A regional education authority will buy small tracked robots by open tender for its lower secondary schools. Pupils program them to follow a dark tape line on a pale floor, and to stop and turn back at a crossing. The robots run in dry classrooms at 10 to 35 °C, over taped mat joints and short ramps. Teachers repair them with hand tools and keep each one in its own storage tray.

The schools already own protected 18650 cells with button tops, and bench chargers for them. The cells hold 2,600 mAh each. They also own add-on boards and lesson software for controllers in the Arduino Uno format (68.6 x 53.3 mm, headers at 2.54 mm), so the robot must accept these. Price weighs more than any other mark in the tender.

The maker builds educational kits, with its own sheet-metal and plastics shops. It can pay for at most four new mould tools, and it assembles by hand.

| Need | Target or limit |
|---|---|
| Volume | 2,000 a year |
| Tender price, without cells | about 90 euros |
| Storage tray, inside | 210 x 210 x 130 mm |
| Mass with cells | 850 g at most |
| Line width | 20 to 40 mm |
| Top speed, level floor | at least 0.35 m/s |
| Ramp | 10 degrees, turning on it included |
| Clearance on a level floor, under everything but the tracks and their wheels | at least 6 mm |
| Supply | two 18650 cells in series, 7.4 V |
| Mean power on a taped course | 4 W |
| Running time | 2 h |
| Stopping | one switch that cuts the cells |
| Repair | any worn part changed with hand tools |

**Design reasoning**

**Turning costs more than climbing**

I size the drive at the mass limit: 0.85 kg x 9.81 = 8.3 N. I assume a track drag of 0.15 of the weight and a floor grip of 0.6, both to be measured. In a turn the tracks skid, so grip sets the most that one of them can push: 0.6 x 8.3 / 2 = 2.5 N, and about the same on the ramp. Drag adds 0.6 N. That makes 3.1 N at a 27 mm radius, or 0.084 N m at each sprocket. Climbing 10 degrees straight takes 0.7 N and the drag, which is only 0.037 N m.

A 33 mm gearmotor at about 29:1 is rated at 0.07 N m, at 0.5 A, and stalls at 0.16 N m on 7.4 V. It climbs well within its rating, and the worst turn exceeds that only for the seconds it lasts. On full cells it stalls at 0.19 N m. A jammed track is therefore pulled with 0.19 / 0.027 = 7 N, and that is the load case for everything from the shaft to the links.

**Two motors across one channel**

One motor at each end would allow a narrower frame, but then one track would be pulled along the floor and the other over the top. The controller needs a wide deck anyway. I put both motors at the rear, end to end. Each is 33.2 mm long with its rear bush, so a 72 mm body of 1.52 mm sheet leaves about 2.5 mm between them. That gap has no room for terminals, so each motor has a keyed socket on its rim, facing forward.

The output shaft stands 7 mm off the motor's centre. With the motor above the axle, its can would reach 54.7 mm, into the deck, whose underside is at 52.5 mm. Below the axle it clears the floor by 7.7 mm, and the limit is 6.

A moulded tub could form the frame, but it would be the largest tool of the set. One aluminium 5052 sheet with three bends needs no tool, so the price aim settles it. The rear cheeks are slotted from below, so each motor slides up into place and is held by two M3 screws. Between the cheeks the side runs on as a 9 mm lip that stiffens the deck.

**A track that runs slack**

A rubber belt would be simpler, but it needs standing tension, and here both wheels hang about 30 mm outside the frame. It would also have to be replaced whole. Moulded links drive positively, can run slack, and can be changed one at a time. Each track has 48 ABS links at 8.5 mm pitch on 1.5 mm steel pins. The left track is the right one turned end for end, so one mould serves both.

The wheels have 20 teeth, so a turn lays down 170 mm. Guide horns under the links run between the wheel's two rims with 0.3 mm of play at each. A link moving sideways meets a rim there before its hinge lugs can reach a tooth, which takes 0.6 mm one way and 1.8 mm the other.

A one-piece wheel with a groove for the horns would need a mould that opens sideways. Two dished halves, screwed back to back, each come straight out of the tool. The same pair serves as sprocket and idler: one hub seat takes either a coupling or a 13 mm bearing, and a hexagon through the webs takes the drive. That makes three moulds in all. Separate sprockets and idlers would need five.

At the sprocket, a turned aluminium coupling is locked to the motor's flat by a set screw. Its 8.9 mm hexagon drives the wheel, and an M4 screw at 0.3 N m clamps the webs with 300 / (0.2 x 4) = 375 N.

The idler turns on two ball bearings on an M5 bolt. A thin nut clamps the inner rings, so the track can be adjusted in the cheek's slot without disturbing them. In a reverse jam both runs can pull the idler, 14 N at 30.5 mm from the cheek, or 0.43 N m. At the thread's 4.0 mm core that is about 68 MPa. Tightening to 1.5 N m adds 1,500 N, or about 120 MPa. That makes about 190, and even an 8.8 bolt yields only at 640.

The motor's own bearings are the weaker side. In a jam, the 7 N pull acts 32.6 mm outside the output bush, whose rear journal is 9 mm behind it: 7 x 32.6 / 9 = 25 N on a 2 mm journal in a 0.9 mm plate. An outboard bearing would relieve it, but would need a second frame outside the track. The overhang stays open: its wear has to be tested before release, and if the plate wears oval, the motor needs a bushed one.

**Eyes, boards and wires**

Two infrared sensor boards stand upright on the front plate, 61 mm apart. Their eyes leave 49 mm between them, so a 40 mm line passes with 4.6 mm each side. The tips are 8.7 mm above the floor. At the foot of a 10 degree ramp that shrinks to about 5 mm, so the sensors' trim must be tried there.

The controller lies on 3 mm foam tape on the deck, with the motor shield plugged in above it. The shield gives each motor a driver chip with both bridges in parallel, rated for 1.2 A, just the stall current on full cells. Held there, it makes (1.5 + 0.9 x 1.2) x 1.2 = 3.1 W of heat, so a resettable fuse and a temperature switch guard each.

The cell box is bought closed, with its slide switch. The cells are charged outside, so the robot needs no charging circuit. The right motor's leads pass the deck through two rubber grommets, and a clip under the deck takes the pull off all four motor leads. Each sensor's three wires share one housing at the shield.

**Building and mending**

Motors go in from below, then their plugs, couplings and sprockets. The idlers follow as units tightened on the bench. Each track is pinned flat, wrapped round its wheels and closed with its last pin. Boards, cell box, sensors and wires come last.

To change a link, its two pins are driven outward from the inner edge, ahead of the boards, with the slack upper run lifted clear of the deck. To change a motor, open the track, take off the sprocket, undo two screws, pull the plug and lower it out.

**Against the brief**

- Volume: three moulds, of four allowed, make the 192,000 links and 16,000 wheel halves a year. Output is to be tested.
- Price: not costed. Parts, moulds and hand assembly must be added up against the 90 euros before the bid. The shared wheels, single link, untooled frame and bought cell box serve it.
- Tray: met without an add-on board, open with one on top. 185 mm wide over the pin heads, about 182 long over the switch knob, and about 115 high over the sensor wires, in 210 x 210 x 130.
- Mass: met by estimate. I first allowed 660 g, but the parts add up to more: about 570 chassis + 60 boards + 110 cells and box + 20 sensors and wires = 760 g, against 850. To be confirmed on the scales.
- Line: the width fits, and a crossing shows as dark under both sensors; sensing is to be tested on real floors.
- Speed: 160 rpm x 0.17 m / 60 = 0.45 m/s unloaded, and about 0.40 with the assumed drag. To be tested.
- Ramp: to be tested, since it rests on assumed grip and drag. The climb needs 0.037 N m of the 0.07 rated. A turn can take 0.084, above the rating but below the 0.16 at stall.
- Clearance: met, 7.7 mm under the motors against 6.
- Uno format: met in outline and headers; the lesson software has still to be tried on it. Missed in part for the add-on boards. One fits only with the motor shield taken off, so not while the robot drives. Before release the shield must therefore get sockets on top for an add-on board, clear of its own terminals and sensor plugs; which pins stay free, and whether the stack and its wires still fit the 130 mm tray, has to be worked out.
- Supply: met, the box holds two 18650 cells in series.
- Mean power: about 3.3 W at 60 % duty, (2 x 0.2 A x 0.6 + 0.2 A) x 7.4 V. To be tested.
- Running time: met. At the brief's 4 W, 2.6 Ah x 7.4 V / 4 W = 4.8 h against 2. Even at both motors' rating, new cells give 2.6 Ah / 1.2 A = 2.2 h.
- Switch: met, it breaks the cells' plus lead. There is no brake, so the robot coasts to a stop.
- Repair: met for all that is screwed or plugged. Taped boards need fresh tape, and driving a track pin out above the deck is to be tested.
- Classroom: ABS stands 35 °C; the driver chips have to be tested in that heat, and the tracks over taped mat joints.

Some weak spots stay open. The open channel isn't made to survive a fall from a table; the buyer has to be asked whether it must, which would take a brace between the cheeks. The single sockets at the sensors can be fitted in the wrong order, and a shield plug can be set one pin off; either can put 5 V on a sensor's ground wire, so both ends must get keyed plugs before release. Until then they are checked before switching on. A track jammed at reduced duty may not trip its fuse. The driver chip then runs hot, and how hot is still to be tested. Pupils can touch it, so a temperature switch is glued on each chip and cuts its motor's supply, whatever program runs. It must open while the case is still too cool to burn a finger. Its trip point has to be found by test before release, since long turns warm the chip too; the switch is sold in steps of 5 °C in the same case. It closes again by itself as the chip cools, so the robot is switched off before a jammed track is freed. A label must say so; the model has none yet. The model's shield still lacks the sockets for an add-on board.

design.py (build123d, millimetres) builds the pieces and their assembly, and ends with product, the parts list, where each made piece names the folder of its shop programs. Its other words: bodies: what moves as one, the first standing still; joins: how the copies of a body hold; joints: a tree, each at 0 in the pose drawn; loops: pins that close a linkage; couples: gears, screws, belts and cables; rolls: how it runs on the floor; cables: drawn only; order: each copy with the way it comes from, and how far; show: about six seconds of the product at work; along: threaded on before the wire is fixed; yearly: how many are made in a year; spec: the ratings, loads, sizes and flows of such a product; drives: what moves each axis; tolerances: datums, sizes and fits that matter, by piece. Part 1 of 2:

FILE: design.py
"""A tracked hobby robot on a folded aluminium body."""

import math

from build123d import *


# ---------------------------------------------------------------- track
PITCH = 8.5
TEETH = 20
RUN_LINKS = 14  # in each straight run
LINKS = TEETH + 2 * RUN_LINKS
TRACK_W = 41
TRACK_X = 51  # inner edge, from the middle
SLACK_RIGHT, SLACK_LEFT = 0.25, 1  # how far each idler is set back in its slot; the upper runs sag by it
KNUCKLE_R = 1.9
BAR_W, BAR_END_W, BAR_DEEP = 4, 3.2, 2.6  # crossbar: between the knuckles, where teeth drive it, and its depth below the pins
BAR_SPAN = (0.4, 39)
GROUSER_W, GROUSER_H = 2.2, 4
GROUSER_SPAN, GROUSER_END_R = (1.2, 38.5), 2
NOTCHES, NOTCH_W, NOTCH_DEEP = (9.2, 18.8, 27.4), 2.6, 0.8
LUGS = ((4.4, 8), (12.2, 17), (21.7, 25.4), (31.5, 35.7))  # from the inner edge; they swing on the next link's pin
KNUCKLES = ((8.3, 11.9), (17.3, 21.4), (36, TRACK_W))  # the last one grips the pin
PAD_H, PAD_TAPER, PAD_OVER = 2.7, 0.9, 1.2  # tapered pads on the lugs; they reach over the pin
BAR_TAPER = 0.3  # each side, below the pins
HORN_T, HORN_DEEP, HORN_TIP = 2.2, 5.6, (1, 1.6)  # two guide horns run between the wheel's rims
HORN_PLAY, HORN_LAND, HORN_LEAD = 0.3, 0.8, 1  # each meets its rim before a lug can meet a tooth; below its land it slopes, to draw an arriving link into line
POCKETS, POCKET_W, POCKET_DEEP, POCKET_DRAFT = ((7.5, 22.5), (32, 38)), 1.5, 3.3, 3  # they core the crossbar from below, between the wheel's rims and beyond the outer one
LINK_DRAFT, LINK_SWING = 4, 30  # degrees
PIN_D, PIN_L = 1.5, 36.3
PIN_HEAD_D, PIN_HEAD_H, PIN_HEAD_R, PIN_POINT = 2.6, 0.5, 0.3, 0.25
PIN_FREE, PIN_TIGHT = 1.7, 1.55  # bores; the plain shank passes both without straining them
PIN_TIGHT_LIMITS = (-0.035, 0.03)  # the tight bore is gauged to these, so that the smallest knurl still bites in it
KNURL_D, KNURL_L, KNURL_LEAD = 1.64, 4, 0.3  # diamond knurl under the head, drawn over its crests; they alone bite in the tight bore, and the plastic closes behind them
FREE_SHIFT = 0.08  # the free bores lie toward the link's middle, so that a taut track keeps the sprocket's pitch

PITCH_R = PITCH / 2 / math.sin(math.pi / TEETH)
AXLE_Z = PITCH_R + GROUSER_H
AXLE_Y = RUN_LINKS * PITCH / 2  # sprockets behind the middle, idlers ahead of it

# ---------------------------------------------------------------- wheels
WHEEL_MID = 15.5  # where the halves meet, from the track's inner edge
HALF_DEEP, RIM_T, WHEEL_WALL, WEB_T = 14.7, 3, 1.7, 2  # wall and web
ROOT_R = PITCH_R * math.cos(math.pi / TEETH) - BAR_DEEP - 0.04
TOOTH_R, TOOTH_W, TOOTH_TIP_R = 29.6, 4.6, 1.3
STUB_R, STUB_TIP_W = 26.2, 3.8  # the outer half's teeth pass under the pins
TOOTH_LEAD, STUB_LEAD = 2.2, 1  # the teeth thin toward their tips on the side that faces the lugs, so that a lug slides down them and can't land on one
STUD_D, STUD_H, STUD_R = 1.8, 0.5, 22.6  # a moulded bolt head at the foot of each tooth
RIM_FACES = (WHEEL_MID - HALF_DEEP + RIM_T, WHEEL_MID + HALF_DEEP - RIM_T)  # where they guide the horns, from the track's inner edge
DISH_R, DISH_FLOOR_R = 20, 16
RIBS, RIB_T, RIB_H = 6, 1.1, 9
HUB_D = 16.4
HEX_AF = 9
WHEEL_SCREWS, WHEEL_SCREW_R = 3, 12.2
BOSS_D, BOSS_H, PILOT_D, WHEEL_SCREW_HOLE = 4.6, 6, 1.85, 2.5  # the screws' points stay inside the bosses
CORE_DRAFT = 0.6
PEG_D, PEG_HOLE, PEG_H, PEG_ANGLES = 2.4, 2.6, 1.8, (60, 180)
GATE_ANGLE = -PEG_ANGLES[0]  # both halves are gated there on the screws' circle: the inner one on a peg's tip, the outer one on its web
GATE_POCKET_D, GATE_POCKET_DEEP = 4, 0.6  # in the inner half; it takes the stub of the outer half's gate, so that the halves seat flat
BEARING_BORE, BEARING_D, BEARING_W, INNER_RING_D = 5, 13, 4, 7.6  # ball bearing 695
SEAT_D, SEAT_GRIP = 12.92, 2.9  # takes the coupling with play and a bearing with a light press; the webs between both bearings keep an idler on

# ---------------------------------------------------------------- body
SHEET, BEND_R = 1.52, 1.52
BODY_W = 72
DECK_Z, SKIRT_Z = 54, 12.5
FRONT_Y, REAR_Y = -75.5, 80
CHEEKS = ((-71, -30), (27, REAR_Y))
CHEEK_R, CORNER_R = 6, 2
FLANGE_DROP, FLANGE_R = 9, 4  # the side runs on between the cheeks as a lip, which stiffens the deck
RELIEF_DEEP = 1  # frees the front plate's wings from its bend
EYE_D, EYE_X, EYE_Z = 14.5, 11.5, 35.5  # the two holes of the front plate
DECK_HOLE_D, DECK_HOLE_Y = 12, -44
SLOT_W, SLOT_L, SLOT_X, SLOT_Y = 3, 34, (12, 26), -47.5  # behind them the deck is whole, where it carries motors and cells
SMALL_HOLE_D, SMALL_HOLE_X, SMALL_HOLE_Y = 3.4, 19.5, -40
LEAD_WAYS = ((SMALL_HOLE_X, -62), (SMALL_HOLE_X, SMALL_HOLE_Y))  # where the right motor's leads go through the deck
GROMMET_HOLE, GROMMET_BORE, GROMMET_D, GROMMET_FLANGE = 5, 3, 8, 1.5
CLIP_Y, CLIP_SIZE, CLIP_ARM_T = 7, (16, 12, 1.6), 1  # under the deck; it keeps a pull on the leads off the motors' plugs
TAKE_UP, AXLE_HOLE = 7, 5.5  # the idler's slot sets the slack
M3_CLEAR, BOSS_PLAY = 3.6, 0.6  # with room for the cut and the powder coat

# ---------------------------------------------------------------- idler axle and coupling
WASHER_D, WASHER_T, WASHER_BORE = 15, 1, 5.3  # ISO 7093 M5
SPACER_D, SPACER_NOSE_D, SPACER_NOSE_L, SPACER_BORE = 8.5, 7.4, 1, 5.2  # nose and bore
NUT_AF, THIN_NUT_T = 8, 2.5  # ISO 4035 M5, between the washers and the spacer; it clamps the bearings, so that the slack is set without loosening them
THIN_NUT_X = BODY_W / 2 + 2 * WASHER_T
SPACER_X = THIN_NUT_X + THIN_NUT_T
WHEEL_X = TRACK_X + WHEEL_MID
SPACER_L = WHEEL_X - WEB_T - BEARING_W - SPACER_X
SPACER_CHAMFER = 0.2
SLEEVE_L = 2 * WEB_T + 0.3  # between the inner rings; longer than the moulded webs, so the bolt never loads the balls
OUTER_BEARING_X = WHEEL_X - WEB_T + SLEEVE_L
AXLE_BOLT_L = 50  # tightened to 1.5 N m
COUPLING_D, COUPLING_X = 12.7, 37  # half-inch bar
COUPLING_L = WHEEL_X - WEB_T - COUPLING_X  # to its shoulder
HUB_DRAW = 0.4  # the hexagon ends short of the webs' face, so the hub screw, at 0.3 N m, clamps them on the shoulder with about 400 N
COUPLING_HEX_AF, COUPLING_HEX_L, HEX_BLANK_D, HEX_CHAMFER = 8.9, 2 * WEB_T - HUB_DRAW, 10.2, 0.6
COUPLING_BORE_L, REAM_DRILL_D, REAM_DRILL_L = 13, 5.8, 14
SET_SCREW_D, SET_SCREW_PITCH, SET_SCREW_L, SET_SCREW_AT = 3, 0.5, 4, 6
HUB_SCREW_D, HUB_SCREW_PITCH, HUB_SCREW_L, HUB_THREAD_L = 4, 0.7, 10, 11
LEAD_IN, MOUTH = 0.4, 0.3  # chamfers on seats and on screws' bores

# ---------------------------------------------------------------- gearmotor, its inside
MOTOR_D, CAN_L, GEARBOX_L = 33, 22.5, 10
SHAFT_OFF = 7  # output shaft above the motor's middle
SHAFT_D, SHAFT_FLAT, SHAFT_L, SHAFT_FLAT_L = 6, 5.4, 14.5, 12
MOTOR_BOSS_D, MOTOR_BOSS_H = 12, 1.5
MOTOR_SCREW_PITCH, MOTOR_THREAD_L = 27, 4.6  # two M3 holes in its face
MOTOR_SCREW_L, MOTOR_WASHER_T = 6, 0.5
FACE_T, BACK_T, CAN_T, CAP_T = 2.6, 0.9, 0.8, 3
REAR_BUSH_H = 0.7  # leaves 2.5 between the two motors
ROTOR_D, ROTOR_SHAFT_D, STACK = 22, 2, (-14.5, -23.5)
GEAR_PIN_D, GEAR_FACE, GEAR_STEP = 1.5, 1.9, 2.1
STAGES = ((0.4, 10, 32), (0.4, 11, 33), (0.5, 10, 30))  # module, pinion, wheel: 28.8 to 1
COMMUTATOR_D, BRUSH_SIZE, BRUSH_ARM = 5, (2, 3, 2.6), (0.4, 2)
BRUSH_PRESS = 0.2  # each brush is drawn so far into the commutator, on which its springy arm presses it
# JST XH, two ways: the socket stands on the brush cap's rim and faces forward, so that no terminal or lead lies between the motors
XH_PITCH, XH_SOCKET, XH_PLUG, XH_PLAY = 2.5, (7, 7.4, 5.75), (7.75, 5.7, 4.1), 0.1  # sizes: along the leads, across them, along the motor
XH_FLOOR, XH_POST_Z, XH_POST_L = 2, 2.35, 4
XH_KEY, XH_GRIP = 0.7, (0.8, 7.3)  # the two ribs that let the plug in one way only, and its flange
GEAR_SHIFT, BACKLASH = 0.35, 0.08
MOTOR_X = BODY_W / 2 - SHEET
MOTOR_Z = AXLE_Z - SHAFT_OFF

# ---------------------------------------------------------------- boards
PCB_T, GRID = 1.6, 2.54
HEADER_PIN, HEADER_OUT, HEADER_TAIL, HEADER_HOLE = 0.64, 6, 2.6, 1
SOCKET_H = 11  # tall strips: the shield's solder joints stay clear of the USB shell
SOCKET_BORE = 0.635  # the contacts pinch the pins
# Arduino Uno outline and headers: x from the USB end, y from the power header's edge
UNO_L, UNO_W = 68.58, 53.34
UNO_OUTLINE = ((0, 0), (66.04, 0), (66.04, 2.54), (UNO_L, 5.08), (UNO_L, 40.64), (66.04, 43.18), (66.04, 51.82), (64.52, UNO_W), (0, UNO_W))
UNO_HOLE_D, UNO_HOLES = 3.2, ((15.24, 50.8), (66.04, 7.62), (13.97, 2.54), (66.04, 35.56))
POWER_END, ANALOG_END, HIGH_END, LOW_END = (45.72, 2.54), (63.5, 2.54), (41.66, 50.8), (63.5, 50.8)  # pins VIN, A5, D8 and D0
SOCKET_ROWS = ((POWER_END, 8), (ANALOG_END, 6), (HIGH_END, 10), (LOW_END, 8))
PLUG_ROWS = ((POWER_END, 6), (ANALOG_END, 6), (HIGH_END, 8), (LOW_END, 8))
TERMINAL_PITCH, TERMINAL_H, TERMINAL_FRONT, TERMINAL_BACK, TERMINAL_WIRE_Z = 5, 10, 4, 3.6, 3.6
TERMINALS = (((4.4, 21.6), -90, 5), ((64.2, 27), 90, 5), ((20, 5), 0, 2))  # middle, turn, poles: M1 and M2, M3 and M4, supply
SERVO_PINS_AT, SENSOR_PINS_AT, LINK_PINS_AT = (5.08, 49.53), (55.88, 8.89), (34, 8.5)
CHIPS_AT, CHIP_SIZE, CHIP_LIFT, CHIP_ROWS = ((33, 21), (33, 37)), (19.2, 6.4, 3.3), 0.5, 7.62  # a driver for each motor
THERMO_SIZE, THERMO_LEAD = (20, 7.5, 4), 0.8  # the temperature switch on each driver; both together stay lower than the terminals
SENSOR_W, SENSOR_L, SENSOR_HOLE_D, SENSOR_HOLE_Y = 14, 31, 3, 23  # y runs up from the end with the eyes
SENSOR_PINS_Y, HEADER_BACK = 26.5, 1.5
TRIMMER_AT, TRIMMER_SIZE = (-3.3, 12.5), (6.8, 7, 4.8)
OPTO_X, OPTO_PAD_Y, OPTO_D, OPTO_L = 3.4, 1.9, 5, 8.6

# ---------------------------------------------------------------- where the units are stuck on
FOAM_T, TAPE_T, PAD_CORNER = 3, 1, 1
UNO_X, UNO_Y = 28.5, -32  # the controller's front right corner
SENSOR_X, SENSOR_TOP_Z = 30.5, 48.5
SENSOR_PAD, CONTROLLER_PAD = (15, 29), (66, 53)
BOX_L, BOX_W, BOX_H, BOX_WALL, LID_H = 86, 43, 22.5, 1.3, 10
BOX_X, BOX_Y = -2, 69
BOX_TAPE = (60, 26)
CELL_D, CELL_L, CELL_PITCH, CELL_X = 18.4, 69, 19.6, -5  # 18650, 65 long, with its own protection circuit and button top under the sleeve
CONTACT_W, CONTACT_T, CONTACT_REACH = 7, 0.3, 2.2
SWITCH_X, SWITCH_Z, SWITCH_TRAVEL, KNOB = 37, 6.5, 2, 3  # on the box's rear face
LEAD_HOLE_D, LEAD_HOLES = 2, ((-12, 8), (-8, 8))  # y and z, in the box's right end
JUMPER_L, JUMPER_D, MOTOR_LEAD_D, CELL_LEAD_D = 14, 1.7, 1.9, 1.4

UP = (Align.CENTER, Align.CENTER, Align.MIN)
DOWN = (Align.CENTER, Align.CENTER, Align.MAX)
CUT = Mode.SUBTRACT


def slope(degrees):
    return math.tan(math.radians(degrees))


def polar(r, degrees):
    return r * math.cos(math.radians(degrees)), r * math.sin(math.radians(degrees))


def meet(a, ra, b, rb):
    """The point at ra from a and rb from b, on the left of the line from a to b."""
    d = math.dist(a, b)
    turn = math.degrees(math.atan2(b[1] - a[1], b[0] - a[0]) + math.acos((ra * ra + d * d - rb * rb) / (2 * ra * d)))
    dx, dy = polar(ra, turn)
    return a[0] + dx, a[1] + dy


# ================================================================ body
BEND_OUT = BEND_R + SHEET
DECK_FLAT = BODY_W / 2 - BEND_OUT  # half the deck's width between the side bends
NOSE_HALF = DECK_FLAT - RELIEF_DEEP  # half the length of the front bend
SIDE_START = CHEEKS[0][0]
WING_DROP = BEND_OUT + RELIEF_DEEP  # below the deck, where the front plate takes its full width


def deck_openings():
    with BuildSketch() as openings:
        with Locations((0, DECK_HOLE_Y)):
            Circle(DECK_HOLE_D / 2)
        with Locations(*[(side * x, SLOT_Y) for side in (-1, 1) for x in SLOT_X]):
            SlotOverall(SLOT_L, SLOT_W, rotation=90)
        with Locations((-SMALL_HOLE_X, SMALL_HOLE_Y)):
            Circle(SMALL_HOLE_D / 2)
        with Locations(*LEAD_WAYS):
            Circle(GROMMET_HOLE / 2)
    return openings.sketch


def deck_outline():
    with BuildSketch() as deck:
        with Locations((0, FRONT_Y + BEND_OUT)):
            Rectangle(2 * NOSE_HALF, SIDE_START - FRONT_Y - BEND_OUT, align=(Align.CENTER, Align.MIN))
        with Locations((0, SIDE_START)):
            Rectangle(2 * DECK_FLAT, REAR_Y - SIDE_START, align=(Align.CENTER, Align.MIN))
        add(deck_openings(), mode=CUT)
    return deck.sketch


def side_outline():
    """One side below its bend, in y and z: two cheeks and the lip between them."""
    with BuildSketch() as cheeks:
        for start, end in CHEEKS:
            with Locations((start, SKIRT_Z)):
                Rectangle(end - start, DECK_Z - BEND_OUT - SKIRT_Z, align=Align.MIN)
        with Locations((SIDE_START, DECK_Z - FLANGE_DROP)):
            Rectangle(REAR_Y - SIDE_START, FLANGE_DROP - BEND_OUT, align=Align.MIN)
        fillet([v for v in cheeks.vertices() if abs(v.Y - DECK_Z + FLANGE_DROP) < 0.01 and SIDE_START < v.X < REAR_Y], FLANGE_R)
        fillet(cheeks.vertices().group_by(Axis.Y)[0].sort_by(Axis.X)[1:], CHEEK_R)
        fillet(cheeks.vertices().group_by(Axis.Y)[0].sort_by(Axis.X)[0], CORNER_R)
        with Locations((-AXLE_Y, AXLE_Z)):
            SlotCenterToCenter(TAKE_UP, AXLE_HOLE, mode=CUT)
        with Locations((AXLE_Y, SKIRT_Z)):  # the motor's boss slides in from below
            SlotCenterToCenter(2 * (AXLE_Z - SKIRT_Z), MOTOR_BOSS_D + BOSS_PLAY, rotation=90, mode=CUT)
        fillet([v for v in cheeks.vertices().group_by(Axis.Y)[0] if abs(v.X - AXLE_Y) < MOTOR_BOSS_D * 0.6], CORNER_R)
        with Locations((AXLE_Y, MOTOR_Z)):
            with GridLocations(MOTOR_SCREW_PITCH, 0, 2, 1):
                Circle(M3_CLEAR / 2, mode=CUT)
    return cheeks.sketch


def front_outline():
    """The front plate below its bend, in x and z."""
    with BuildSketch() as plate:
        with Locations((0, SKIRT_Z)):
            RectangleRounded(BODY_W, DECK_Z - WING_DROP - SKIRT_Z, CORNER_R, align=(Align.CENTER, Align.MIN))
        with Locations((0, DECK_Z - BEND_OUT)):
            Rectangle(2 * NOSE_HALF, 2 * RELIEF_DEEP, align=(Align.CENTER, Align.MAX))
        with Locations((-EYE_X, EYE_Z), (EYE_X, EYE_Z)):
            Circle(EYE_D / 2, mode=CUT)
    return plate.sketch


def bend_section(centre, side):
    with BuildSketch() as section:
        with Locations(centre):
            Circle(BEND_OUT)
            Circle(BEND_R, mode=CUT)
            Rectangle(BEND_OUT, BEND_OUT, align=(Align.MIN if side > 0 else Align.MAX, Align.MIN), mode=Mode.INTERSECT)
    return section.sketch


def make_body():
    with BuildPart() as body:
        extrude(Plane.XY.offset(DECK_Z) * deck_outline(), amount=SHEET, dir=(0, 0, -1))
        for side in (-1, 1):
            extrude(Plane.XZ.offset(-SIDE_START) * bend_section((side * DECK_FLAT, DECK_Z - BEND_OUT), side), amount=REAR_Y - SIDE_START, dir=(0, 1, 0))
            extrude(Plane.YZ.offset(side * BODY_W / 2) * side_outline(), amount=SHEET, dir=(-side, 0, 0))
        extrude(Plane.YZ * bend_section((FRONT_Y + BEND_OUT, DECK_Z - BEND_OUT), -1), amount=NOSE_HALF, both=True)
        extrude(Plane.XZ.offset(-FRONT_Y) * front_outline(), amount=SHEET, dir=(0, 1, 0))
    return body.part


# ================================================================ track
def link_pockets():
    with BuildPart() as pockets:
        with BuildSketch(Plane.XY.offset(-BAR_DEEP)):
            for start, end in POCKETS:
                with Locations(((start + end) / 2, 0)):
                    SlotOverall(end - start, POCKET_W)
        extrude(amount=POCKET_DEEP, taper=POCKET_DRAFT)
    return pockets.part


def guide_horn(x, way):
    """Its guiding face starts at x, and it stands from there toward way."""
    foot_w, land = BAR_END_W - 2 * BAR_TAPER, HORN_LAND * slope(LINK_DRAFT)
    levels = ((BAR_DEEP, 0, HORN_T, foot_w), (BAR_DEEP + HORN_LAND, land, HORN_T - 2 * land, foot_w - 2 * land), (HORN_DEEP, HORN_LEAD, *HORN_TIP))
    with BuildPart() as horn:
        for deep, back, thick, width in levels:
            with BuildSketch(Plane.XY.offset(-deep)):
                with Locations((x + way * (back + thick / 2), 0)):
                    Rectangle(thick, width)
        loft(ruled=True)
    return horn.part


def link_blank():
    """A link without its bores: x across from the inner edge, y along the track, z outward; the pins lie at z = 0."""
    lean, hinge = slope(LINK_DRAFT), PITCH / 2

    def bar(start, end, width):
        top, low = width / 2 - KNUCKLE_R * lean, width / 2 - BAR_TAPER
        with BuildSketch(Plane.YZ.offset(start)) as section:
            Polygon((width / 2, 0), (top, KNUCKLE_R), (-top, KNUCKLE_R), (-width / 2, 0), (-low, -BAR_DEEP), (low, -BAR_DEEP), align=None)
        return extrude(section.sketch, amount=end - start, dir=(1, 0, 0))

    def eye(start, end, way):
        with BuildSketch(Plane.YZ.offset(start)) as section:
            with Locations((way * hinge / 2, 0)):
                Rectangle(hinge, 2 * KNUCKLE_R)
            with Locations((way * hinge, 0)):
                Circle(KNUCKLE_R)
        return extrude(section.sketch, amount=end - start, dir=(1, 0, 0))

    with BuildPart() as link:
        add(bar(*BAR_SPAN, BAR_END_W))
        add(bar(LUGS[0][0], LUGS[2][1], BAR_W))
        add(bar(LUGS[3][0], BAR_SPAN[1], BAR_W))
        for start, end in LUGS:
            add(eye(start, end, 1))
            with BuildSketch(Plane.XY.offset(KNUCKLE_R)) as pad:
                Polygon((start, 0), (end, 0), (end - PAD_TAPER, hinge + PAD_OVER), (start + PAD_TAPER, hinge + PAD_OVER), align=None)
            extrude(amount=PAD_H - KNUCKLE_R, taper=10)
            extrude(pad.sketch, amount=-KNUCKLE_R)
        for start, end in KNUCKLES:
            add(eye(start, end, -1))
        rise = GROUSER_H - KNUCKLE_R
        with BuildPart() as grouser:
            with BuildSketch(Plane.XY.offset(KNUCKLE_R)):
                with Locations((sum(GROUSER_SPAN) / 2, 0)):
                    Rectangle(GROUSER_SPAN[1] - GROUSER_SPAN[0], GROUSER_W + 2 * rise * lean)
            extrude(amount=rise, taper=LINK_DRAFT)
            fillet(grouser.edges().group_by(Axis.Z)[-1].filter_by(Axis.Y), GROUSER_END_R)
            with BuildSketch(Plane.XZ):
                with Locations(*[(x, GROUSER_H - NOTCH_DEEP / 2) for x in NOTCHES]):
                    Trapezoid(NOTCH_W, NOTCH_DEEP, 80, rotation=180)
            extrude(amount=BAR_W, both=True, mode=CUT)
        for face, way in zip(RIM_FACES, (1, -1)):
            add(guide_horn(face + way * HORN_PLAY, way))
        add(link_pockets(), mode=CUT)
    return link.part


def make_track_link():
    with BuildPart() as link:
        add(link_blank())
        grip, free = KNUCKLES[-1][0], PITCH / 2 - FREE_SHIFT
        for y, start, end, d in ((free, 0, TRACK_W, PIN_FREE), (-free, 0, grip, PIN_FREE), (-PITCH / 2, grip, TRACK_W, PIN_TIGHT)):
            with Locations(Plane.YZ.offset(start)):
                with Locations((y, 0)):
                    Cylinder(d / 2, end - start, align=UP, mode=CUT)
    return link.part


def make_track_pin():
    with BuildPart() as pin:
        Cylinder(PIN_D / 2, PIN_L, align=DOWN)
        chamfer(pin.edges().sort_by(Axis.Z)[0], PIN_POINT)
        Cylinder(KNURL_D / 2, KNURL_L, align=DOWN)
        with Locations((0, 0, -KNURL_L)):
            Cone(PIN_D / 2, KNURL_D / 2, KNURL_LEAD, align=DOWN)
        Cylinder(PIN_HEAD_D / 2, PIN_HEAD_H, align=UP)
        fillet(pin.edges().sort_by(Axis.Z)[-1], PIN_HEAD_R)
    return pin.part


# ================================================================ wheels
def tooth_ring(stub):
    """The rim's outline, with a tooth on +y."""
    with BuildSketch() as tooth:
        foot = ROOT_R - 0.4
        if stub:
            Polygon((TOOTH_W / 2, foot), (STUB_TIP_W / 2, STUB_R), (-STUB_TIP_W / 2, STUB_R), (-TOOTH_W / 2, foot), align=None)
            fillet(tooth.vertices().group_by(Axis.Y)[-1], 0.6)
        else:
            Polygon((TOOTH_W / 2, foot), (TOOTH_TIP_R + 0.1, TOOTH_R), (-TOOTH_TIP_R - 0.1, TOOTH_R), (-TOOTH_W / 2, foot), align=None)
            fillet(tooth.vertices().group_by(Axis.Y)[-1], TOOTH_TIP_R)
    with BuildSketch() as ring:
        Circle(ROOT_R)
        with PolarLocations(0, TEETH):
            add(tooth.sketch)
        Circle(DISH_R + 1, mode=CUT)
    return ring.sketch


def wheel_half(stub):
    """What both halves share: they meet on z = 0, and the dish opens toward +z."""
    flare = (DISH_R - DISH_FLOOR_R) / (HALF_DEEP - WEB_T)
    wall = WHEEL_WALL * math.hypot(1, flare)
    rim, hub_top = HALF_DEEP - RIM_T, WEB_T + BEARING_W
    with BuildPart() as half:
        with BuildSketch(Plane.XZ) as section:
            Polygon((0, 0), (DISH_FLOOR_R + wall - WEB_T * flare, 0), (DISH_R + wall - RIM_T * flare, rim), (DISH_R + wall, rim), (DISH_R + wall, HALF_DEEP),
                    (DISH_R, HALF_DEEP), (DISH_FLOOR_R, WEB_T), (HUB_D / 2, WEB_T), (HUB_D / 2 - 0.1, hub_top), (0, hub_top), align=None)
            fillet([v for v in section.vertices() if v.X > DISH_FLOOR_R - 0.1 and v.Y < WEB_T + 0.1], 1)
            fillet([v for v in section.vertices() if abs(v.X - HUB_D / 2) < 0.01 or abs(v.Y - rim) < 0.01 and v.X < DISH_R + wall - 0.1], 0.6)
        revolve(axis=Axis.Z)
        extrude(Plane.XY.offset(rim) * tooth_ring(stub), amount=RIM_T)
        with BuildSketch(Plane.XZ):  # the teeth's lead-in
            start, (tip, lead) = ROOT_R + 0.1, (STUB_R, STUB_LEAD) if stub else (TOOTH_R, TOOTH_LEAD)
            Polygon((start, rim), (tip + 1, rim), (tip + 1, rim + lead * (tip + 1 - start) / (tip - start)), align=None)
        revolve(axis=Axis.Z, mode=CUT)
        for k in range(RIBS):
            with BuildPart(mode=Mode.PRIVATE) as rib:
                with BuildSketch(Plane.XZ):
                    edge = DISH_FLOOR_R + RIB_H * flare + 0.5
                    Polygon((HUB_D / 2 - 1, WEB_T), (DISH_FLOOR_R + 0.5, WEB_T), (edge, WEB_T + RIB_H), (HUB_D / 2 - 1, hub_top - 1), align=None)
                extrude(amount=RIB_T, both=True)
                with BuildSketch(Plane.YZ):
                    Polygon((-RIB_T / 2 - 0.1, WEB_T), (RIB_T / 2 + 0.1, WEB_T), (RIB_T / 2 - 0.05, WEB_T + RIB_H), (0.05 - RIB_T / 2, WEB_T + RIB_H), align=None)
                extrude(amount=DISH_R, mode=Mode.INTERSECT)
            add(rib.part.rotate(Axis.Z, 360 * (k + 0.5) / RIBS))
        with BuildSketch(Plane.XZ):  # seat of a 695 bearing, or of the coupling
            Polygon((0, WEB_T), (SEAT_D / 2, WEB_T), (SEAT_D / 2, WEB_T + SEAT_GRIP), (SEAT_D / 2 + LEAD_IN, hub_top), (0, hub_top), align=None)
        revolve(axis=Axis.Z, mode=CUT)
        with BuildSketch():
            RegularPolygon(HEX_AF / 2, 6, major_radius=False)
        extrude(amount=WEB_T, taper=-CORE_DRAFT, mode=CUT)
    return half.part


def make_inner_wheel():
    with BuildPart() as wheel:
        add(wheel_half(stub=False))
        with Locations((0, 0, WEB_T)):
            with PolarLocations(WHEEL_SCREW_R, WHEEL_SCREWS):
                Cone(BOSS_D / 2 + 0.1, BOSS_D / 2, BOSS_H, align=UP)
        with PolarLocations(WHEEL_SCREW_R, WHEEL_SCREWS):
            Cone(PILOT_D / 2, PILOT_D / 2 - (WEB_T + BOSS_H) * slope(CORE_DRAFT), WEB_T + BOSS_H, align=UP, mode=CUT)
        with Locations(*[polar(WHEEL_SCREW_R, -a) for a in PEG_ANGLES]):  # pegs put the teeth of both halves in step
            Cone(PEG_D / 2 - 0.2, PEG_D / 2, PEG_H, align=DOWN)
        with Locations(polar(WHEEL_SCREW_R, -GATE_ANGLE)):  # faces the outer half's gate
            Cone(GATE_POCKET_D / 2, GATE_POCKET_D / 2 - GATE_POCKET_DEEP, GATE_POCKET_DEEP, align=UP, mode=CUT)
        with Locations((0, 0, HALF_DEEP)):
            with PolarLocations(STUD_R, TEETH, 90):
                Cone(STUD_D / 2, STUD_D / 2 - STUD_H / 2, STUD_H, align=UP)
    return wheel.part


def make_outer_wheel():
    with BuildPart() as wheel:
        add(wheel_half(stub=True))
        with PolarLocations(WHEEL_SCREW_R, WHEEL_SCREWS):
            Cylinder(WHEEL_SCREW_HOLE / 2, WEB_T, align=UP, mode=CUT)
        with Locations(*[polar(WHEEL_SCREW_R, a) for a in PEG_ANGLES]):
            Cylinder(PEG_HOLE / 2, WEB_T, align=UP, mode=CUT)
    return wheel.part


def make_coupling():
    """From the motor's end at z = 0 to the hexagon that drives the wheel; the set screw comes from +y."""
    end = COUPLING_L + COUPLING_HEX_L
    with BuildPart() as coupling:
        Cylinder(COUPLING_D / 2, COUPLING_L, align=UP)
        chamfer(coupling.edges().filter_by(GeomType.CIRCLE), LEAD_IN)
        with BuildPart() as hexagon:
            with BuildSketch(Plane.XY.offset(COUPLING_L)):
                RegularPolygon(COUPLING_HEX_AF / 2, 6, major_radius=False)
            extrude(amount=COUPLING_HEX_L)
            with BuildSketch(Plane.XZ):
                Polygon((0, COUPLING_L), (HEX_BLANK_D / 2, COUPLING_L), (HEX_BLANK_D / 2, end - HEX_CHAMFER), (HEX_BLANK_D / 2 - HEX_CHAMFER, end), (0, end), align=None)
            revolve(axis=Axis.Z, mode=Mode.INTERSECT)
        Cylinder(SHAFT_D / 2, COUPLING_BORE_L, align=UP, mode=CUT)  # H7, for the motor's 6 mm D shaft
        Cone(SHAFT_D / 2 + LEAD_IN, SHAFT_D / 2, LEAD_IN, align=UP, mode=CUT)
        Cylinder(REAM_DRILL_D / 2, REAM_DRILL_L, align=UP, mode=CUT)
        with Locations((0, 0, REAM_DRILL_L)):
            Cone(REAM_DRILL_D / 2, 0, REAM_DRILL_D / 2 * slope(31), align=UP, mode=CUT)
        with Locations((0, 0, end)):
            Cylinder(HUB_SCREW_D / 2, HUB_THREAD_L, align=DOWN, mode=CUT)
            Cone(HUB_SCREW_D / 2, HUB_SCREW_D / 2 + MOUTH, MOUTH, align=DOWN, mode=CUT)
            Cylinder((HUB_SCREW_D - HUB_SCREW_PITCH) / 2, end, align=DOWN, mode=CUT)
        with Locations(Location((0, 0, SET_SCREW_AT), (-90, 0, 0))):
            Cylinder(SET_SCREW_D / 2, COUPLING_D, align=UP, mode=CUT)
    return coupling.part


def bolt_bore(length):
    """The idler bolt's way through a spacer, with a lead-in at each end."""
    r = SPACER_BORE / 2
    with BuildPart() as bore:
        with BuildSketch(Plane.XZ):
            Polygon((0, 0), (r + MOUTH, 0), (r, MOUTH), (r, length - MOUTH), (r + MOUTH, length), (0, length), align=None)
        revolve(axis=Axis.Z)
    return bore.part


def make_axle_spacer():
    with BuildPart() as spacer:
        Cylinder(SPACER_D / 2, SPACER_L - SPACER_NOSE_L, align=UP)
        chamfer(spacer.edges().filter_by(GeomType.CIRCLE), SPACER_CHAMFER)
        Cylinder(SPACER_NOSE_D / 2, SPACER_L, align=UP)  # bears on the inner ring only
        add(bolt_bore(SPACER_L), mode=CUT)
    return spacer.part


def make_bearing_sleeve():
    with BuildPart() as sleeve:
        Cylinder(SPACER_NOSE_D / 2, SLEEVE_L, align=UP)
        chamfer(sleeve.edges().filter_by(GeomType.CIRCLE), SPACER_CHAMFER)
        add(bolt_bore(SLEEVE_L), mode=CUT)
    return sleeve.part


# ================================================================ standard parts
def make_ring(outside, bore, thick):
    with BuildPart() as ring:
        Cylinder(outside / 2, thick, align=UP)
        Cylinder(bore / 2, thick, align=UP, mode=CUT)
    return ring.part


def make_bearing_outer_ring():
    with BuildPart() as ring:
        Cylinder(BEARING_D / 2, BEARING_W, align=UP)
        chamfer(ring.edges().filter_by(GeomType.CIRCLE), 0.2)
        Cylinder(INNER_RING_D / 2 + 0.1, BEARING_W, align=UP, mode=CUT)
        with Locations((0, 0, 0), (0, 0, BEARING_W)):  # the shields lie back
            Cylinder(BEARING_D / 2 - 1.1, 0.6, mode=CUT)
    return ring.part


def make_screw(d, length, head_d, head_h, drive, domed=True, point=None):
    """drive: across the flats of a hexagon socket, or None for a cross recess."""
    with BuildPart() as screw:
        Cylinder(head_d / 2, head_h, align=UP)
        fillet(screw.edges().sort_by(Axis.Z)[-1], head_h * (0.55 if domed else 0.1))
        Cylinder(d / 2, length, align=DOWN)
        chamfer(screw.edges().sort_by(Axis.Z)[0], point or 0.12 * d)
        with BuildSketch(Plane.XY.offset(head_h)):
            if drive:
                RegularPolygon(drive / 2, 6, major_radius=False)
            else:
                Rectangle(0.55 * head_d, 0.12 * head_d)
                Rectangle(0.12 * head_d, 0.55 * head_d)
        extrude(amount=-0.55 * head_h, mode=CUT)
    return screw.part


def make_set_screw():
    with BuildPart() as screw:
        Cylinder(SET_SCREW_D / 2, SET_SCREW_L, align=DOWN)
        chamfer(screw.edges().sort_by(Axis.Z)[0], 0.36)
        with BuildSketch():
            RegularPolygon(0.75, 6, major_radius=False)
        extrude(amount=-1.56, mode=CUT)
    return screw.part


def make_thin_nut():
    with BuildPart() as nut:
        Cylinder(NUT_AF / 2 + 0.7, THIN_NUT_T, align=UP)
        chamfer(nut.edges().filter_by(GeomType.CIRCLE), 0.6)
        with BuildSketch():
            RegularPolygon(NUT_AF / 2, 6, major_radius=False)
            Circle(BEARING_BORE / 2, mode=CUT)
        extrude(amount=THIN_NUT_T, mode=Mode.INTERSECT)
    return nut.part


def make_locknut():
    with BuildPart() as nut:
        with BuildSketch():
            RegularPolygon(NUT_AF / 2, 6, major_radius=False)
        extrude(amount=4.7)
        Cylinder(3.75, 6.2, align=UP)
        fillet(nut.edges().sort_by(Axis.Z)[-1], 0.6)
        Cylinder(2.5, 6.2, align=UP, mode=CUT)
    return nut.part


def make_grommet():
    """The deck's upper face lies at z = 0."""
    with BuildPart() as grommet:
        with Locations((0, 0, GROMMET_FLANGE / 2), (0, 0, -SHEET - GROMMET_FLANGE / 2)):
            Cylinder(GROMMET_D / 2, GROMMET_FLANGE)
        fillet(grommet.edges().filter_by(GeomType.CIRCLE), 0.4 * GROMMET_FLANGE)
        Cylinder(GROMMET_HOLE / 2, SHEET, align=DOWN)
        Cylinder(GROMMET_BORE / 2, 2 * (SHEET + GROMMET_FLANGE), mode=CUT)
    return grommet.part


def make_cable_clip():
    """Its sticky base lies on z = 0; four leads slide under the arm from +x."""
    length, width, base = CLIP_SIZE
    reach, arm = 2.5 * MOTOR_LEAD_D, base + MOTOR_LEAD_D
    with BuildPart() as clip:
        with BuildSketch():
            RectangleRounded(length, width, 1)
        extrude(amount=base)
        with BuildSketch(Plane.XZ):
            Polygon((-reach, base), (-reach, arm), (reach - 0.5, arm), (reach, arm - 0.6), (reach + 1.5, arm + CLIP_ARM_T), (-reach - CLIP_ARM_T, arm + CLIP_ARM_T), (-reach - CLIP_ARM_T, base), align=None)
        extrude(amount=width / 3, both=True)
    return clip.part


# ================================================================ gearmotor: its face on z = 0, the output shaft on +y pointing to +z
OUTPUT_AT = (0, SHAFT_OFF)
CENTRES = [module * (pinion + wheel) / 2 for module, pinion, wheel in STAGES]
SECOND_AT = meet(OUTPUT_AT, CENTRES[2], (0, 0), 8)
FIRST_AT = meet(SECOND_AT, CENTRES[1], (0, 0), CENTRES[0])
GEAR_AXES = ((0, 0), FIRST_AT, SECOND_AT, OUTPUT_AT)
GEAR_FLOOR = BACK_T - GEARBOX_L + 0.2
MOTOR_END = -GEARBOX_L - CAN_L
BRUSHES_IN_CAP = [Pos(0, 0, MOTOR_END + XH_POST_Z) * Rot(turn, 0, 0) for turn in (0, 180)]
PLUG_IN_CAP = Pos(-MOTOR_D / 2 - XH_FLOOR, 0, MOTOR_END + XH_SOCKET[2] / 2)


def gear_outline(stage, is_wheel):
    """Involute teeth of 20 degrees, turned so that the stage meshes."""
    module, teeth = STAGES[stage][0], STAGES[stage][1 + is_wheel]
    shift, (a, b) = -GEAR_SHIFT if is_wheel else GEAR_SHIFT, GEAR_AXES[stage:stage + 2]
    pitch_r, pressure = module * teeth / 2, math.radians(20)
    base, tip, root = pitch_r * math.cos(pressure), pitch_r + module * (0.9 + shift), pitch_r - module * (1.25 - shift)
    involute = lambda angle: math.tan(angle) - angle
    thick = module * (math.pi / 2 + 2 * shift * math.tan(pressure)) - BACKLASH / 2
    half = lambda r: math.degrees(thick / 2 / pitch_r + involute(pressure) - involute(math.acos(min(base / r, 1))))
    first = math.degrees(math.atan2(b[1] - a[1], b[0] - a[0])) + is_wheel * (180 + 180 / teeth)
    middle = (max(root, base) + tip) / 2
    with BuildSketch() as gear:
        with BuildLine():
            for k in range(teeth):
                at, ahead = first + 360 * k / teeth, first + 360 * (k + 1) / teeth
                ThreePointArc(*[polar(r, at - half(r)) for r in (root, middle, tip)])
                Line(polar(tip, at - half(tip)), polar(tip, at + half(tip)))
                ThreePointArc(*[polar(r, at + half(r)) for r in (tip, middle, root)])
                Line(polar(root, at + half(root)), polar(root, ahead - half(root)))
        make_face()
    return gear.sketch


def make_gearbox():
    with BuildPart() as box:
        Cylinder(MOTOR_D / 2, GEARBOX_L, align=DOWN)
        chamfer(box.edges().filter_by(GeomType.CIRCLE), 0.3)
        with Locations((0, 0, -FACE_T)):
            Cylinder(MOTOR_D / 2 - CAN_T, GEARBOX_L - FACE_T - BACK_T, align=DOWN, mode=CUT)
        with Locations(FIRST_AT, SECOND_AT):
            Cylinder(GEAR_PIN_D / 2, GEARBOX_L, align=DOWN)
        with Locations(OUTPUT_AT):
            Cylinder(MOTOR_BOSS_D / 2, MOTOR_BOSS_H, align=UP)
            Cylinder(SHAFT_D / 2 + 1.5, 2 * FACE_T, mode=CUT)
            Cylinder(ROTOR_SHAFT_D / 2 + 0.02, GEARBOX_L, align=DOWN, mode=CUT)
        with Locations((0, 0, -GEARBOX_L)):
            Cylinder(3, BACK_T, align=UP, mode=CUT)
        with GridLocations(MOTOR_SCREW_PITCH, 0, 2, 1):
            Cylinder(2.3, MOTOR_THREAD_L, align=DOWN)
            Cylinder(1.5, MOTOR_THREAD_L, align=DOWN, mode=CUT)
    return box.part


def make_output_bush():
    with BuildPart() as bush:
        with Locations((*OUTPUT_AT, -FACE_T)):
            Cylinder(SHAFT_D / 2 + 1.5, FACE_T + MOTOR_BOSS_H, align=UP)
            Cylinder(SHAFT_D / 2 + 0.01, FACE_T + MOTOR_BOSS_H, align=UP, mode=CUT)
    return bush.part


def make_output_shaft():
    with BuildPart() as shaft:
        last = GEAR_FLOOR + 2 * GEAR_STEP
        with Locations((*OUTPUT_AT, last)):
            Cylinder(SHAFT_D / 2 - 0.01, SHAFT_L - last, align=UP)
            Cylinder(ROTOR_SHAFT_D / 2, GEARBOX_L + last, align=DOWN)
        chamfer(shaft.edges().sort_by(Axis.Z)[-1], LEAD_IN)
        with Locations((0, SHAFT_OFF + SHAFT_FLAT - SHAFT_D / 2, SHAFT_L)):
            Box(SHAFT_D, SHAFT_D, SHAFT_FLAT_L, align=(Align.CENTER, Align.MIN, Align.MAX), mode=CUT)
        extrude(Pos(*OUTPUT_AT, last) * gear_outline(2, True), amount=GEAR_FACE, dir=(0, 0, 1))
        with Locations((*OUTPUT_AT, last)):  # thrust collar
            Cylinder(SHAFT_D / 2 + 1, -FACE_T - last - 0.05, align=UP)
    return shaft.part


def make_compound_gear(stage):
    """The wheel of one stage, joined to the pinion of the next, with a hub from plate to plate."""
    with BuildPart() as gear:
        at, low = GEAR_AXES[stage + 1], GEAR_FLOOR + stage * GEAR_STEP
        extrude(Pos(*at, low) * gear_outline(stage, True), amount=GEAR_FACE, dir=(0, 0, 1))
        extrude(Pos(*at, low + GEAR_FACE) * gear_outline(stage + 1, False), amount=GEAR_STEP, dir=(0, 0, 1))
        with Locations((*at, BACK_T - GEARBOX_L + 0.05)):
            Cylinder(GEAR_PIN_D / 2 + 0.6, GEARBOX_L - BACK_T - FACE_T - 0.1, align=UP)
            Cylinder(GEAR_PIN_D / 2 + 0.02, GEARBOX_L, align=UP, mode=CUT)
    return gear.part


def make_motor_can():
    with BuildPart() as can:
        with Locations((0, 0, -GEARBOX_L)):
            Cylinder(MOTOR_D / 2, CAN_L - CAP_T, align=DOWN)
            fillet(can.edges().sort_by(Axis.Z)[-1], 1)
            with Locations((0, 0, -CAN_T)):
                Cylinder(MOTOR_D / 2 - CAN_T, CAN_L, align=DOWN, mode=CUT)
            with Locations((0, 0, BACK_T)):  # front bush, which pilots the gearbox
                Cylinder(3, 3, align=DOWN)
        Cylinder(ROTOR_SHAFT_D / 2 + 0.02, CAN_L, align=DOWN, mode=CUT)
    return can.part


def make_motor_magnet():
    with BuildPart() as magnet:
        with BuildSketch(Plane.XZ):
            with Locations((ROTOR_D / 2 + 0.4, sum(STACK) / 2)):
                Rectangle(MOTOR_D / 2 - CAN_T - ROTOR_D / 2 - 0.4, 14, align=(Align.MIN, Align.CENTER))
        revolve(axis=Axis.Z, revolution_arc=130)
    return magnet.part


def make_motor_brush():
    """A carbon brush on its arm, which runs along -x to a post in the socket; it is symmetric about z = 0."""
    thick, high = BRUSH_ARM
    back, wall = COMMUTATOR_D / 2 - BRUSH_PRESS + BRUSH_SIZE[1], MOTOR_D / 2 - 3
    with BuildPart() as brush:
        with Locations((0, back)):
            Box(*BRUSH_SIZE, align=(Align.CENTER, Align.MAX, Align.CENTER))
        with BuildSketch():
            Polygon((0, back), (-wall, XH_PITCH / 2 + thick / 2), (-wall, XH_PITCH / 2 - thick / 2), (0, back - thick), align=None)
        extrude(amount=high / 2, both=True)
        with Locations((1 - wall, XH_PITCH / 2)):
            Box(MOTOR_D / 2 + XH_FLOOR + XH_POST_L - wall + 1, HEADER_PIN, HEADER_PIN, align=(Align.MAX, Align.CENTER, Align.CENTER))
    return brush.part


def plug_shape(play):
    """The XH plug's body and ribs, with that play all round; it starts at x = 0 and stands toward -x, and its middle lies on z = 0."""
    length, width, thick = XH_PLUG
    with BuildPart() as plug:
        Box(length, width + 2 * play, thick + 2 * play, align=(Align.MAX, Align.CENTER, Align.CENTER))
        with Locations(*[(0, side * (width - XH_KEY) / 2, thick / 2) for side in (-1, 1)]):
            Box(length, XH_KEY + 2 * play, XH_KEY + play, align=(Align.MAX, Align.CENTER, Align.MIN))
    return plug.part


def make_brush_cap():
    with BuildPart() as cap:
        with Locations((0, 0, MOTOR_END)):
            Cylinder(MOTOR_D / 2, CAP_T, align=UP)
            Cylinder(MOTOR_D / 2 - CAN_T, CAP_T + 1, align=UP)
            with Locations((-MOTOR_D / 2, 0)):  # socket
                Box(*XH_SOCKET, align=(Align.MAX, Align.CENTER, Align.MIN))
                Box(CAN_T, XH_SOCKET[1], CAP_T, align=(Align.MIN, Align.CENTER, Align.MIN))
            with Locations((0, 0, 1)):
                Cylinder(MOTOR_D / 2 - 2, CAP_T, align=UP, mode=CUT)
            Cylinder(3.5, REAR_BUSH_H, align=DOWN)
            Cylinder(ROTOR_SHAFT_D / 2 + 0.02, 2 * (REAR_BUSH_H + 1), mode=CUT)
        add(PLUG_IN_CAP * plug_shape(XH_PLAY), mode=CUT)
        add([place * make_motor_brush() for place in BRUSHES_IN_CAP], mode=CUT)
    return cap.part


def make_motor_plug():
    with BuildPart() as plug:
        add(plug_shape(0))
        with Locations((-XH_PLUG[0], 0)):
            Box(*XH_GRIP, XH_PLUG[2], align=(Align.MIN, Align.CENTER, Align.CENTER))
            with GridLocations(0, XH_PITCH, 1, 2):
                Box(3, MOTOR_LEAD_D + 0.1, MOTOR_LEAD_D + 0.1, align=(Align.MIN, Align.CENTER, Align.CENTER), mode=CUT)
        with Locations((0, 0, XH_POST_Z - XH_SOCKET[2] / 2)):
            with GridLocations(0, XH_PITCH, 1, 2):
                Box(XH_POST_L + 0.3, SOCKET_BORE, SOCKET_BORE, align=(Align.MAX, Align.CENTER, Align.CENTER), mode=CUT)
    return plug.part

def make_rotor():
    with BuildPart() as rotor:
        with BuildSketch(Plane.XY.offset(STACK[1])):  # three laminated poles
            Circle(ROTOR_D / 2)
            Circle(ROTOR_D / 2 - 1.6, mode=CUT)
            with PolarLocations(ROTOR_D / 2, 3, 60):
                Rectangle(5, 2.2, mode=CUT)
            with PolarLocations(ROTOR_D / 4 - 0.4, 3):
                Rectangle(ROTOR_D / 2 - 0.8, 3)
            Circle(3)
        extrude(amount=STACK[0] - STACK[1])
        with Locations((0, 0, MOTOR_END - REAR_BUSH_H)):
            Cylinder(ROTOR_SHAFT_D / 2, GEAR_FLOOR - MOTOR_END + REAR_BUSH_H, align=UP)
        with Locations((0, 0, MOTOR_END + 1.1)):  # commutator
            Cylinder(COMMUTATOR_D / 2, 4.5, align=UP)
        with Locations((0, 0, STACK[0])):  # thrust sleeve
            Cylinder(1.8, -GEARBOX_L + BACK_T - 3.1 - STACK[0], align=UP)
        extrude(Pos(0, 0, GEAR_FLOOR) * gear_outline(0, False), amount=GEAR_FACE, dir=(0, 0, 1))
    return rotor.part


def make_rotor_coil():
    with BuildPart() as coil:
        with BuildSketch(Plane.YZ.offset(3.2)):
            with Locations((0, sum(STACK) / 2)):
                RectangleRounded(8.4, STACK[0] - STACK[1] + 5, 2.4)
                Rectangle(3, STACK[0] - STACK[1], mode=CUT)
        extrude(amount=5)
    return coil.part


# ================================================================ boards
def grid(middle, across, rows=1):
    return [(middle[0] + (i - (across - 1) / 2) * GRID, middle[1] + (j - (rows - 1) / 2) * GRID) for j in range(rows) for i in range(across)]


def row_middle(end, count):
    return end[0] - (count - 1) * GRID / 2, end[1]


def bare_board(outline, holes):
    with BuildPart() as board:
        with BuildSketch():
            Polygon(*outline, align=None)
            for d, places in holes:
                with Locations(*places):
                    Circle(d / 2, mode=CUT)
        extrude(amount=PCB_T)
    return board.part


PLUG_PINS = [at for end, count in PLUG_ROWS for at in grid(row_middle(end, count), count)]
SENSOR_PORTS = grid(SENSOR_PINS_AT, 6)  # the pin block's columns: each is a port of signal, ground and 5 V
SENSOR_OUTLINE = ((-SENSOR_W / 2, 0), (SENSOR_W / 2, 0), (SENSOR_W / 2, SENSOR_L), (-SENSOR_W / 2, SENSOR_L))


def make_controller_board():
    return bare_board(UNO_OUTLINE, [(UNO_HOLE_D, UNO_HOLES)])


def make_shield_board():
    return bare_board(UNO_OUTLINE, [(UNO_HOLE_D, UNO_HOLES[:2]), (HEADER_HOLE, PLUG_PINS)])


def make_sensor_board():
    return bare_board(SENSOR_OUTLINE, [(SENSOR_HOLE_D, [(0, SENSOR_HOLE_Y)])])


def foam_pad(size, thick):
    with BuildPart() as pad:
        with BuildSketch():
            RectangleRounded(*size, PAD_CORNER)
        extrude(amount=thick)
    return pad.part


def make_controller_pad():
    return foam_pad(CONTROLLER_PAD, FOAM_T)


def make_sensor_pad():
    return foam_pad(SENSOR_PAD, FOAM_T)


def make_box_tape():
    return foam_pad(BOX_TAPE, TAPE_T)


# ================================================================ bought parts on the boards; each stands on z = 0
def make_header_pins(across, rows=1, tail=0):
    with BuildPart() as pins:
        with Locations(*[(x, y, -tail) for x, y in grid((0, 0), across, rows)]):
            Box(HEADER_PIN, HEADER_PIN, tail + GRID + HEADER_OUT, align=UP)
    return pins.part


def make_header_bar(across, rows=1):
    with BuildPart() as bar:
        Box(across * GRID, rows * GRID, GRID, align=UP)
        with Locations(*[Location((x, side * rows * GRID / 2, 0), (0, 0, 45)) for x, _ in grid((0, 0), across - 1) for side in (-1, 1)]):
            Box(GRID / 4, GRID / 4, GRID, align=UP, mode=CUT)  # where the strip snaps
        add(make_header_pins(across, rows), mode=CUT)
    return bar.part


def make_angled_pins():
    """Three pins that rise from the board and run out along +y."""
    with BuildPart() as pins:
        with Locations(*grid((0, 0), 3)):
            Box(HEADER_PIN, HEADER_PIN, (GRID + HEADER_PIN) / 2, align=UP)
            with Locations((0, 0, GRID / 2)):
                Box(HEADER_PIN, HEADER_BACK + GRID + HEADER_OUT, HEADER_PIN, align=(Align.CENTER, Align.MIN, Align.CENTER))
    return pins.part


def make_socket_strip(count):
    with BuildPart() as strip:
        Box(count * GRID, GRID, SOCKET_H, align=UP)
        with Locations(*[(x, y, SOCKET_H) for x, y in grid((0, 0), count)]):
            Box(SOCKET_BORE, SOCKET_BORE, HEADER_OUT + 0.5, align=DOWN, mode=CUT)
            Cone(SOCKET_BORE / 2 - 0.05, HEADER_PIN + 0.1, 0.4, align=DOWN, mode=CUT)
    return strip.part


def make_jumper_socket(ways=1):
    with BuildPart() as socket:
        Box(ways * GRID - 0.06, GRID - 0.06, JUMPER_L, align=UP)
        chamfer(socket.edges().filter_by(Axis.Z), 0.15)
        with Locations(*grid((0, 0), ways)):
            Box(SOCKET_BORE, SOCKET_BORE, HEADER_OUT + 0.5, align=UP, mode=CUT)
            with Locations((0, 0, JUMPER_L)):
                Box(1.7, 1.7, 3, align=DOWN, mode=CUT)
            with Locations((0, -GRID / 2, 4)):  # window of the contact's latch
                Box(1.3, 1, 2, mode=CUT)
    return socket.part


def make_link_cap():
    with BuildPart() as cap:
        Box(2 * GRID - 0.1, GRID - 0.1, HEADER_OUT, align=UP)
        with Locations(*grid((0, 0), 2)):
            Box(SOCKET_BORE, SOCKET_BORE, HEADER_OUT, align=UP, mode=CUT)
    return cap.part


def make_terminal_clamps(poles):
    """The clamps with their screws; the wires come from -y."""
    with BuildPart() as clamps:
        with GridLocations(TERMINAL_PITCH, 0, poles, 1):
            with Locations((0, 0, 1.2)):
                Box(3.8, 4.8, 5.2, align=UP)
            with Locations((0, 0, TERMINAL_WIRE_Z)):
                Box(2.6, 4.8, 3.2, mode=CUT)
            with Locations((0, 0, 6.4)):
                Cylinder(1.8, 2.6, align=UP)
            with Locations((0, 0, 9)):
                Box(2.8, 0.6, 1.6, mode=CUT)
                Box(0.6, 2.8, 1.6, mode=CUT)
    return clamps.part


def make_terminal_housing(poles):
    with BuildPart() as housing:
        with BuildSketch(Plane.YZ):
            Polygon((-TERMINAL_FRONT, 0), (TERMINAL_BACK, 0), (TERMINAL_BACK, 6.4), (TERMINAL_BACK - 1, TERMINAL_H), (1.4 - TERMINAL_FRONT, TERMINAL_H), (-TERMINAL_FRONT, 6.4), align=None)
        extrude(amount=poles * TERMINAL_PITCH / 2, both=True)
        with GridLocations(TERMINAL_PITCH, 0, poles, 1):
            with Locations((0, -TERMINAL_FRONT, 1.2)):
                Box(3.8, TERMINAL_FRONT + 2.4, 5.2, align=(Align.CENTER, Align.MIN, Align.MIN), mode=CUT)
            with Locations((0, 0, 6)):
                Cylinder(1.9, TERMINAL_H, align=UP, mode=CUT)
        with Locations((0, 0, TERMINAL_H)):
            with GridLocations(TERMINAL_PITCH, 0, poles - 1, 1):
                Box(0.5, 2 * TERMINAL_FRONT, 1.2, mode=CUT)
    return housing.part


def make_driver_chip():
    shoulder = CHIP_LIFT + CHIP_SIZE[2] / 2
    with BuildPart() as chip:
        with Locations((0, 0, CHIP_LIFT)):
            Box(*CHIP_SIZE, align=UP)
        with GridLocations(GRID, CHIP_ROWS, 8, 2):
            Box(0.5, 0.3, shoulder, align=UP)
        with Locations((0, 0, shoulder)):
            with GridLocations(GRID, 0, 8, 1):
                Box(0.5, CHIP_ROWS + 0.3, 0.3, align=DOWN)
    return chip.part


def make_temperature_switch():
    """It lies on its driver chip, and its two leads, cut short, run down to the board."""
    chip_top = CHIP_LIFT + CHIP_SIZE[2]
    lead_top = chip_top + THERMO_SIZE[2] / 2
    with BuildPart() as switch:
        with Locations((0, 0, chip_top)):
            Box(*THERMO_SIZE, align=UP)
        with Locations(*grid((THERMO_SIZE[0] / 2 + GRID, 0), 1, 2)):
            Box(THERMO_LEAD, THERMO_LEAD, lead_top, align=UP)
            with Locations((0, 0, lead_top)):
                Box(GRID + 1, THERMO_LEAD, THERMO_LEAD, align=(Align.MAX, Align.CENTER, Align.MAX))
    return switch.part


def make_trimmer_case():
    with BuildPart() as case:
        Box(*TRIMMER_SIZE, align=UP)
        chamfer(case.edges().filter_by(Axis.Z), 0.3)
        with Locations((0, 0, TRIMMER_SIZE[2])):
            Cylinder(1.6, 2, align=DOWN, mode=CUT)
    return case.part


def make_trimmer_rotor():
    with BuildPart() as rotor:
        with Locations((0, 0, TRIMMER_SIZE[2])):
            Cylinder(1.6, 2, align=DOWN)
            Box(2.4, 0.55, 1.6, mode=CUT)
            Box(0.55, 2.4, 1.6, mode=CUT)
    return rotor.part


def make_opto():
    """A 5 mm emitter or receiver, bent to look along -y past the board's end."""
    axis_z, back = 1.2, -OPTO_PAD_Y - 0.2
    with BuildPart() as opto:
        with Locations(Location((0, back, axis_z), (90, 0, 0))):
            Cylinder(OPTO_D / 2, OPTO_L, align=UP)
            fillet(opto.edges().sort_by(Axis.Y)[0], OPTO_D / 2 - 0.1)
            Cylinder(OPTO_D / 2 + 0.4, 1, align=UP)
        with Locations(*grid((0, 0), 2)):
            Box(0.5, 0.5, axis_z + 0.25, align=UP)
            with Locations((0, 0, axis_z)):
                Box(0.5, -back, 0.5, align=(Align.CENTER, Align.MAX, Align.CENTER))
    return opto.part


# ================================================================ cell box: its underside on z = 0
CASE_H = BOX_H - LID_H
CELL_Z = BOX_WALL + CELL_D / 2
BAY_END = CELL_X + CELL_L / 2 + CONTACT_REACH  # the wall between the cells and the switch
LIP_T, LIP_H = 0.6, 2


def make_box_case():
    with BuildPart() as case:
        with BuildSketch():
            RectangleRounded(BOX_L, BOX_W, 2)
        extrude(amount=CASE_H)
        fillet(case.edges().group_by(Axis.Z)[0], 1)
        chamfer(case.edges().group_by(Axis.Z)[-1], 0.25)
        with BuildSketch(Plane.XY.offset(CASE_H)):
            RectangleRounded(BOX_L - 2 * (BOX_WALL - LIP_T), BOX_W - 2 * (BOX_WALL - LIP_T), 1.3)
        extrude(amount=LIP_H)
        with Locations((0, 0, BOX_WALL)):
            Box(BOX_L - 2 * BOX_WALL, BOX_W - 2 * BOX_WALL, BOX_H, align=UP, mode=CUT)
        with Locations((BAY_END + BOX_WALL / 2, 0, BOX_WALL)):
            Box(BOX_WALL, BOX_W - 2 * BOX_WALL, CASE_H + LIP_H - BOX_WALL, align=UP)
        with Locations((CELL_X, 0, BOX_WALL)):
            Box(CELL_L - 10, CELL_PITCH - CELL_D, CELL_Z, align=UP)
        with Locations((SWITCH_X, BOX_W / 2, SWITCH_Z)):
            Box(KNOB + SWITCH_TRAVEL + 0.1, 2 * BOX_WALL, KNOB + 0.1, mode=CUT)
        with Locations(*[Location((BOX_L / 2, y, z), (0, 90, 0)) for y, z in LEAD_HOLES]):
            Cylinder(LEAD_HOLE_D / 2, 2 * BOX_WALL, mode=CUT)
    return case.part


def make_box_lid():
    with BuildPart() as lid:
        with BuildSketch(Plane.XY.offset(CASE_H)):
            RectangleRounded(BOX_L, BOX_W, 2)
        extrude(amount=LID_H)
        fillet(lid.edges().group_by(Axis.Z)[-1], 1.5)
        chamfer(lid.edges().group_by(Axis.Z)[0], 0.25)
        with BuildSketch(Plane.XY.offset(CASE_H)):
            RectangleRounded(BOX_L - 2 * (BOX_WALL - LIP_T), BOX_W - 2 * (BOX_WALL - LIP_T), 1.3)
        extrude(amount=LIP_H + 0.1, mode=CUT)
        with Locations((0, 0, BOX_H - BOX_WALL)):
            Box(BOX_L - 2 * BOX_WALL, BOX_W - 2 * BOX_WALL, LID_H, align=DOWN, mode=CUT)
    return lid.part
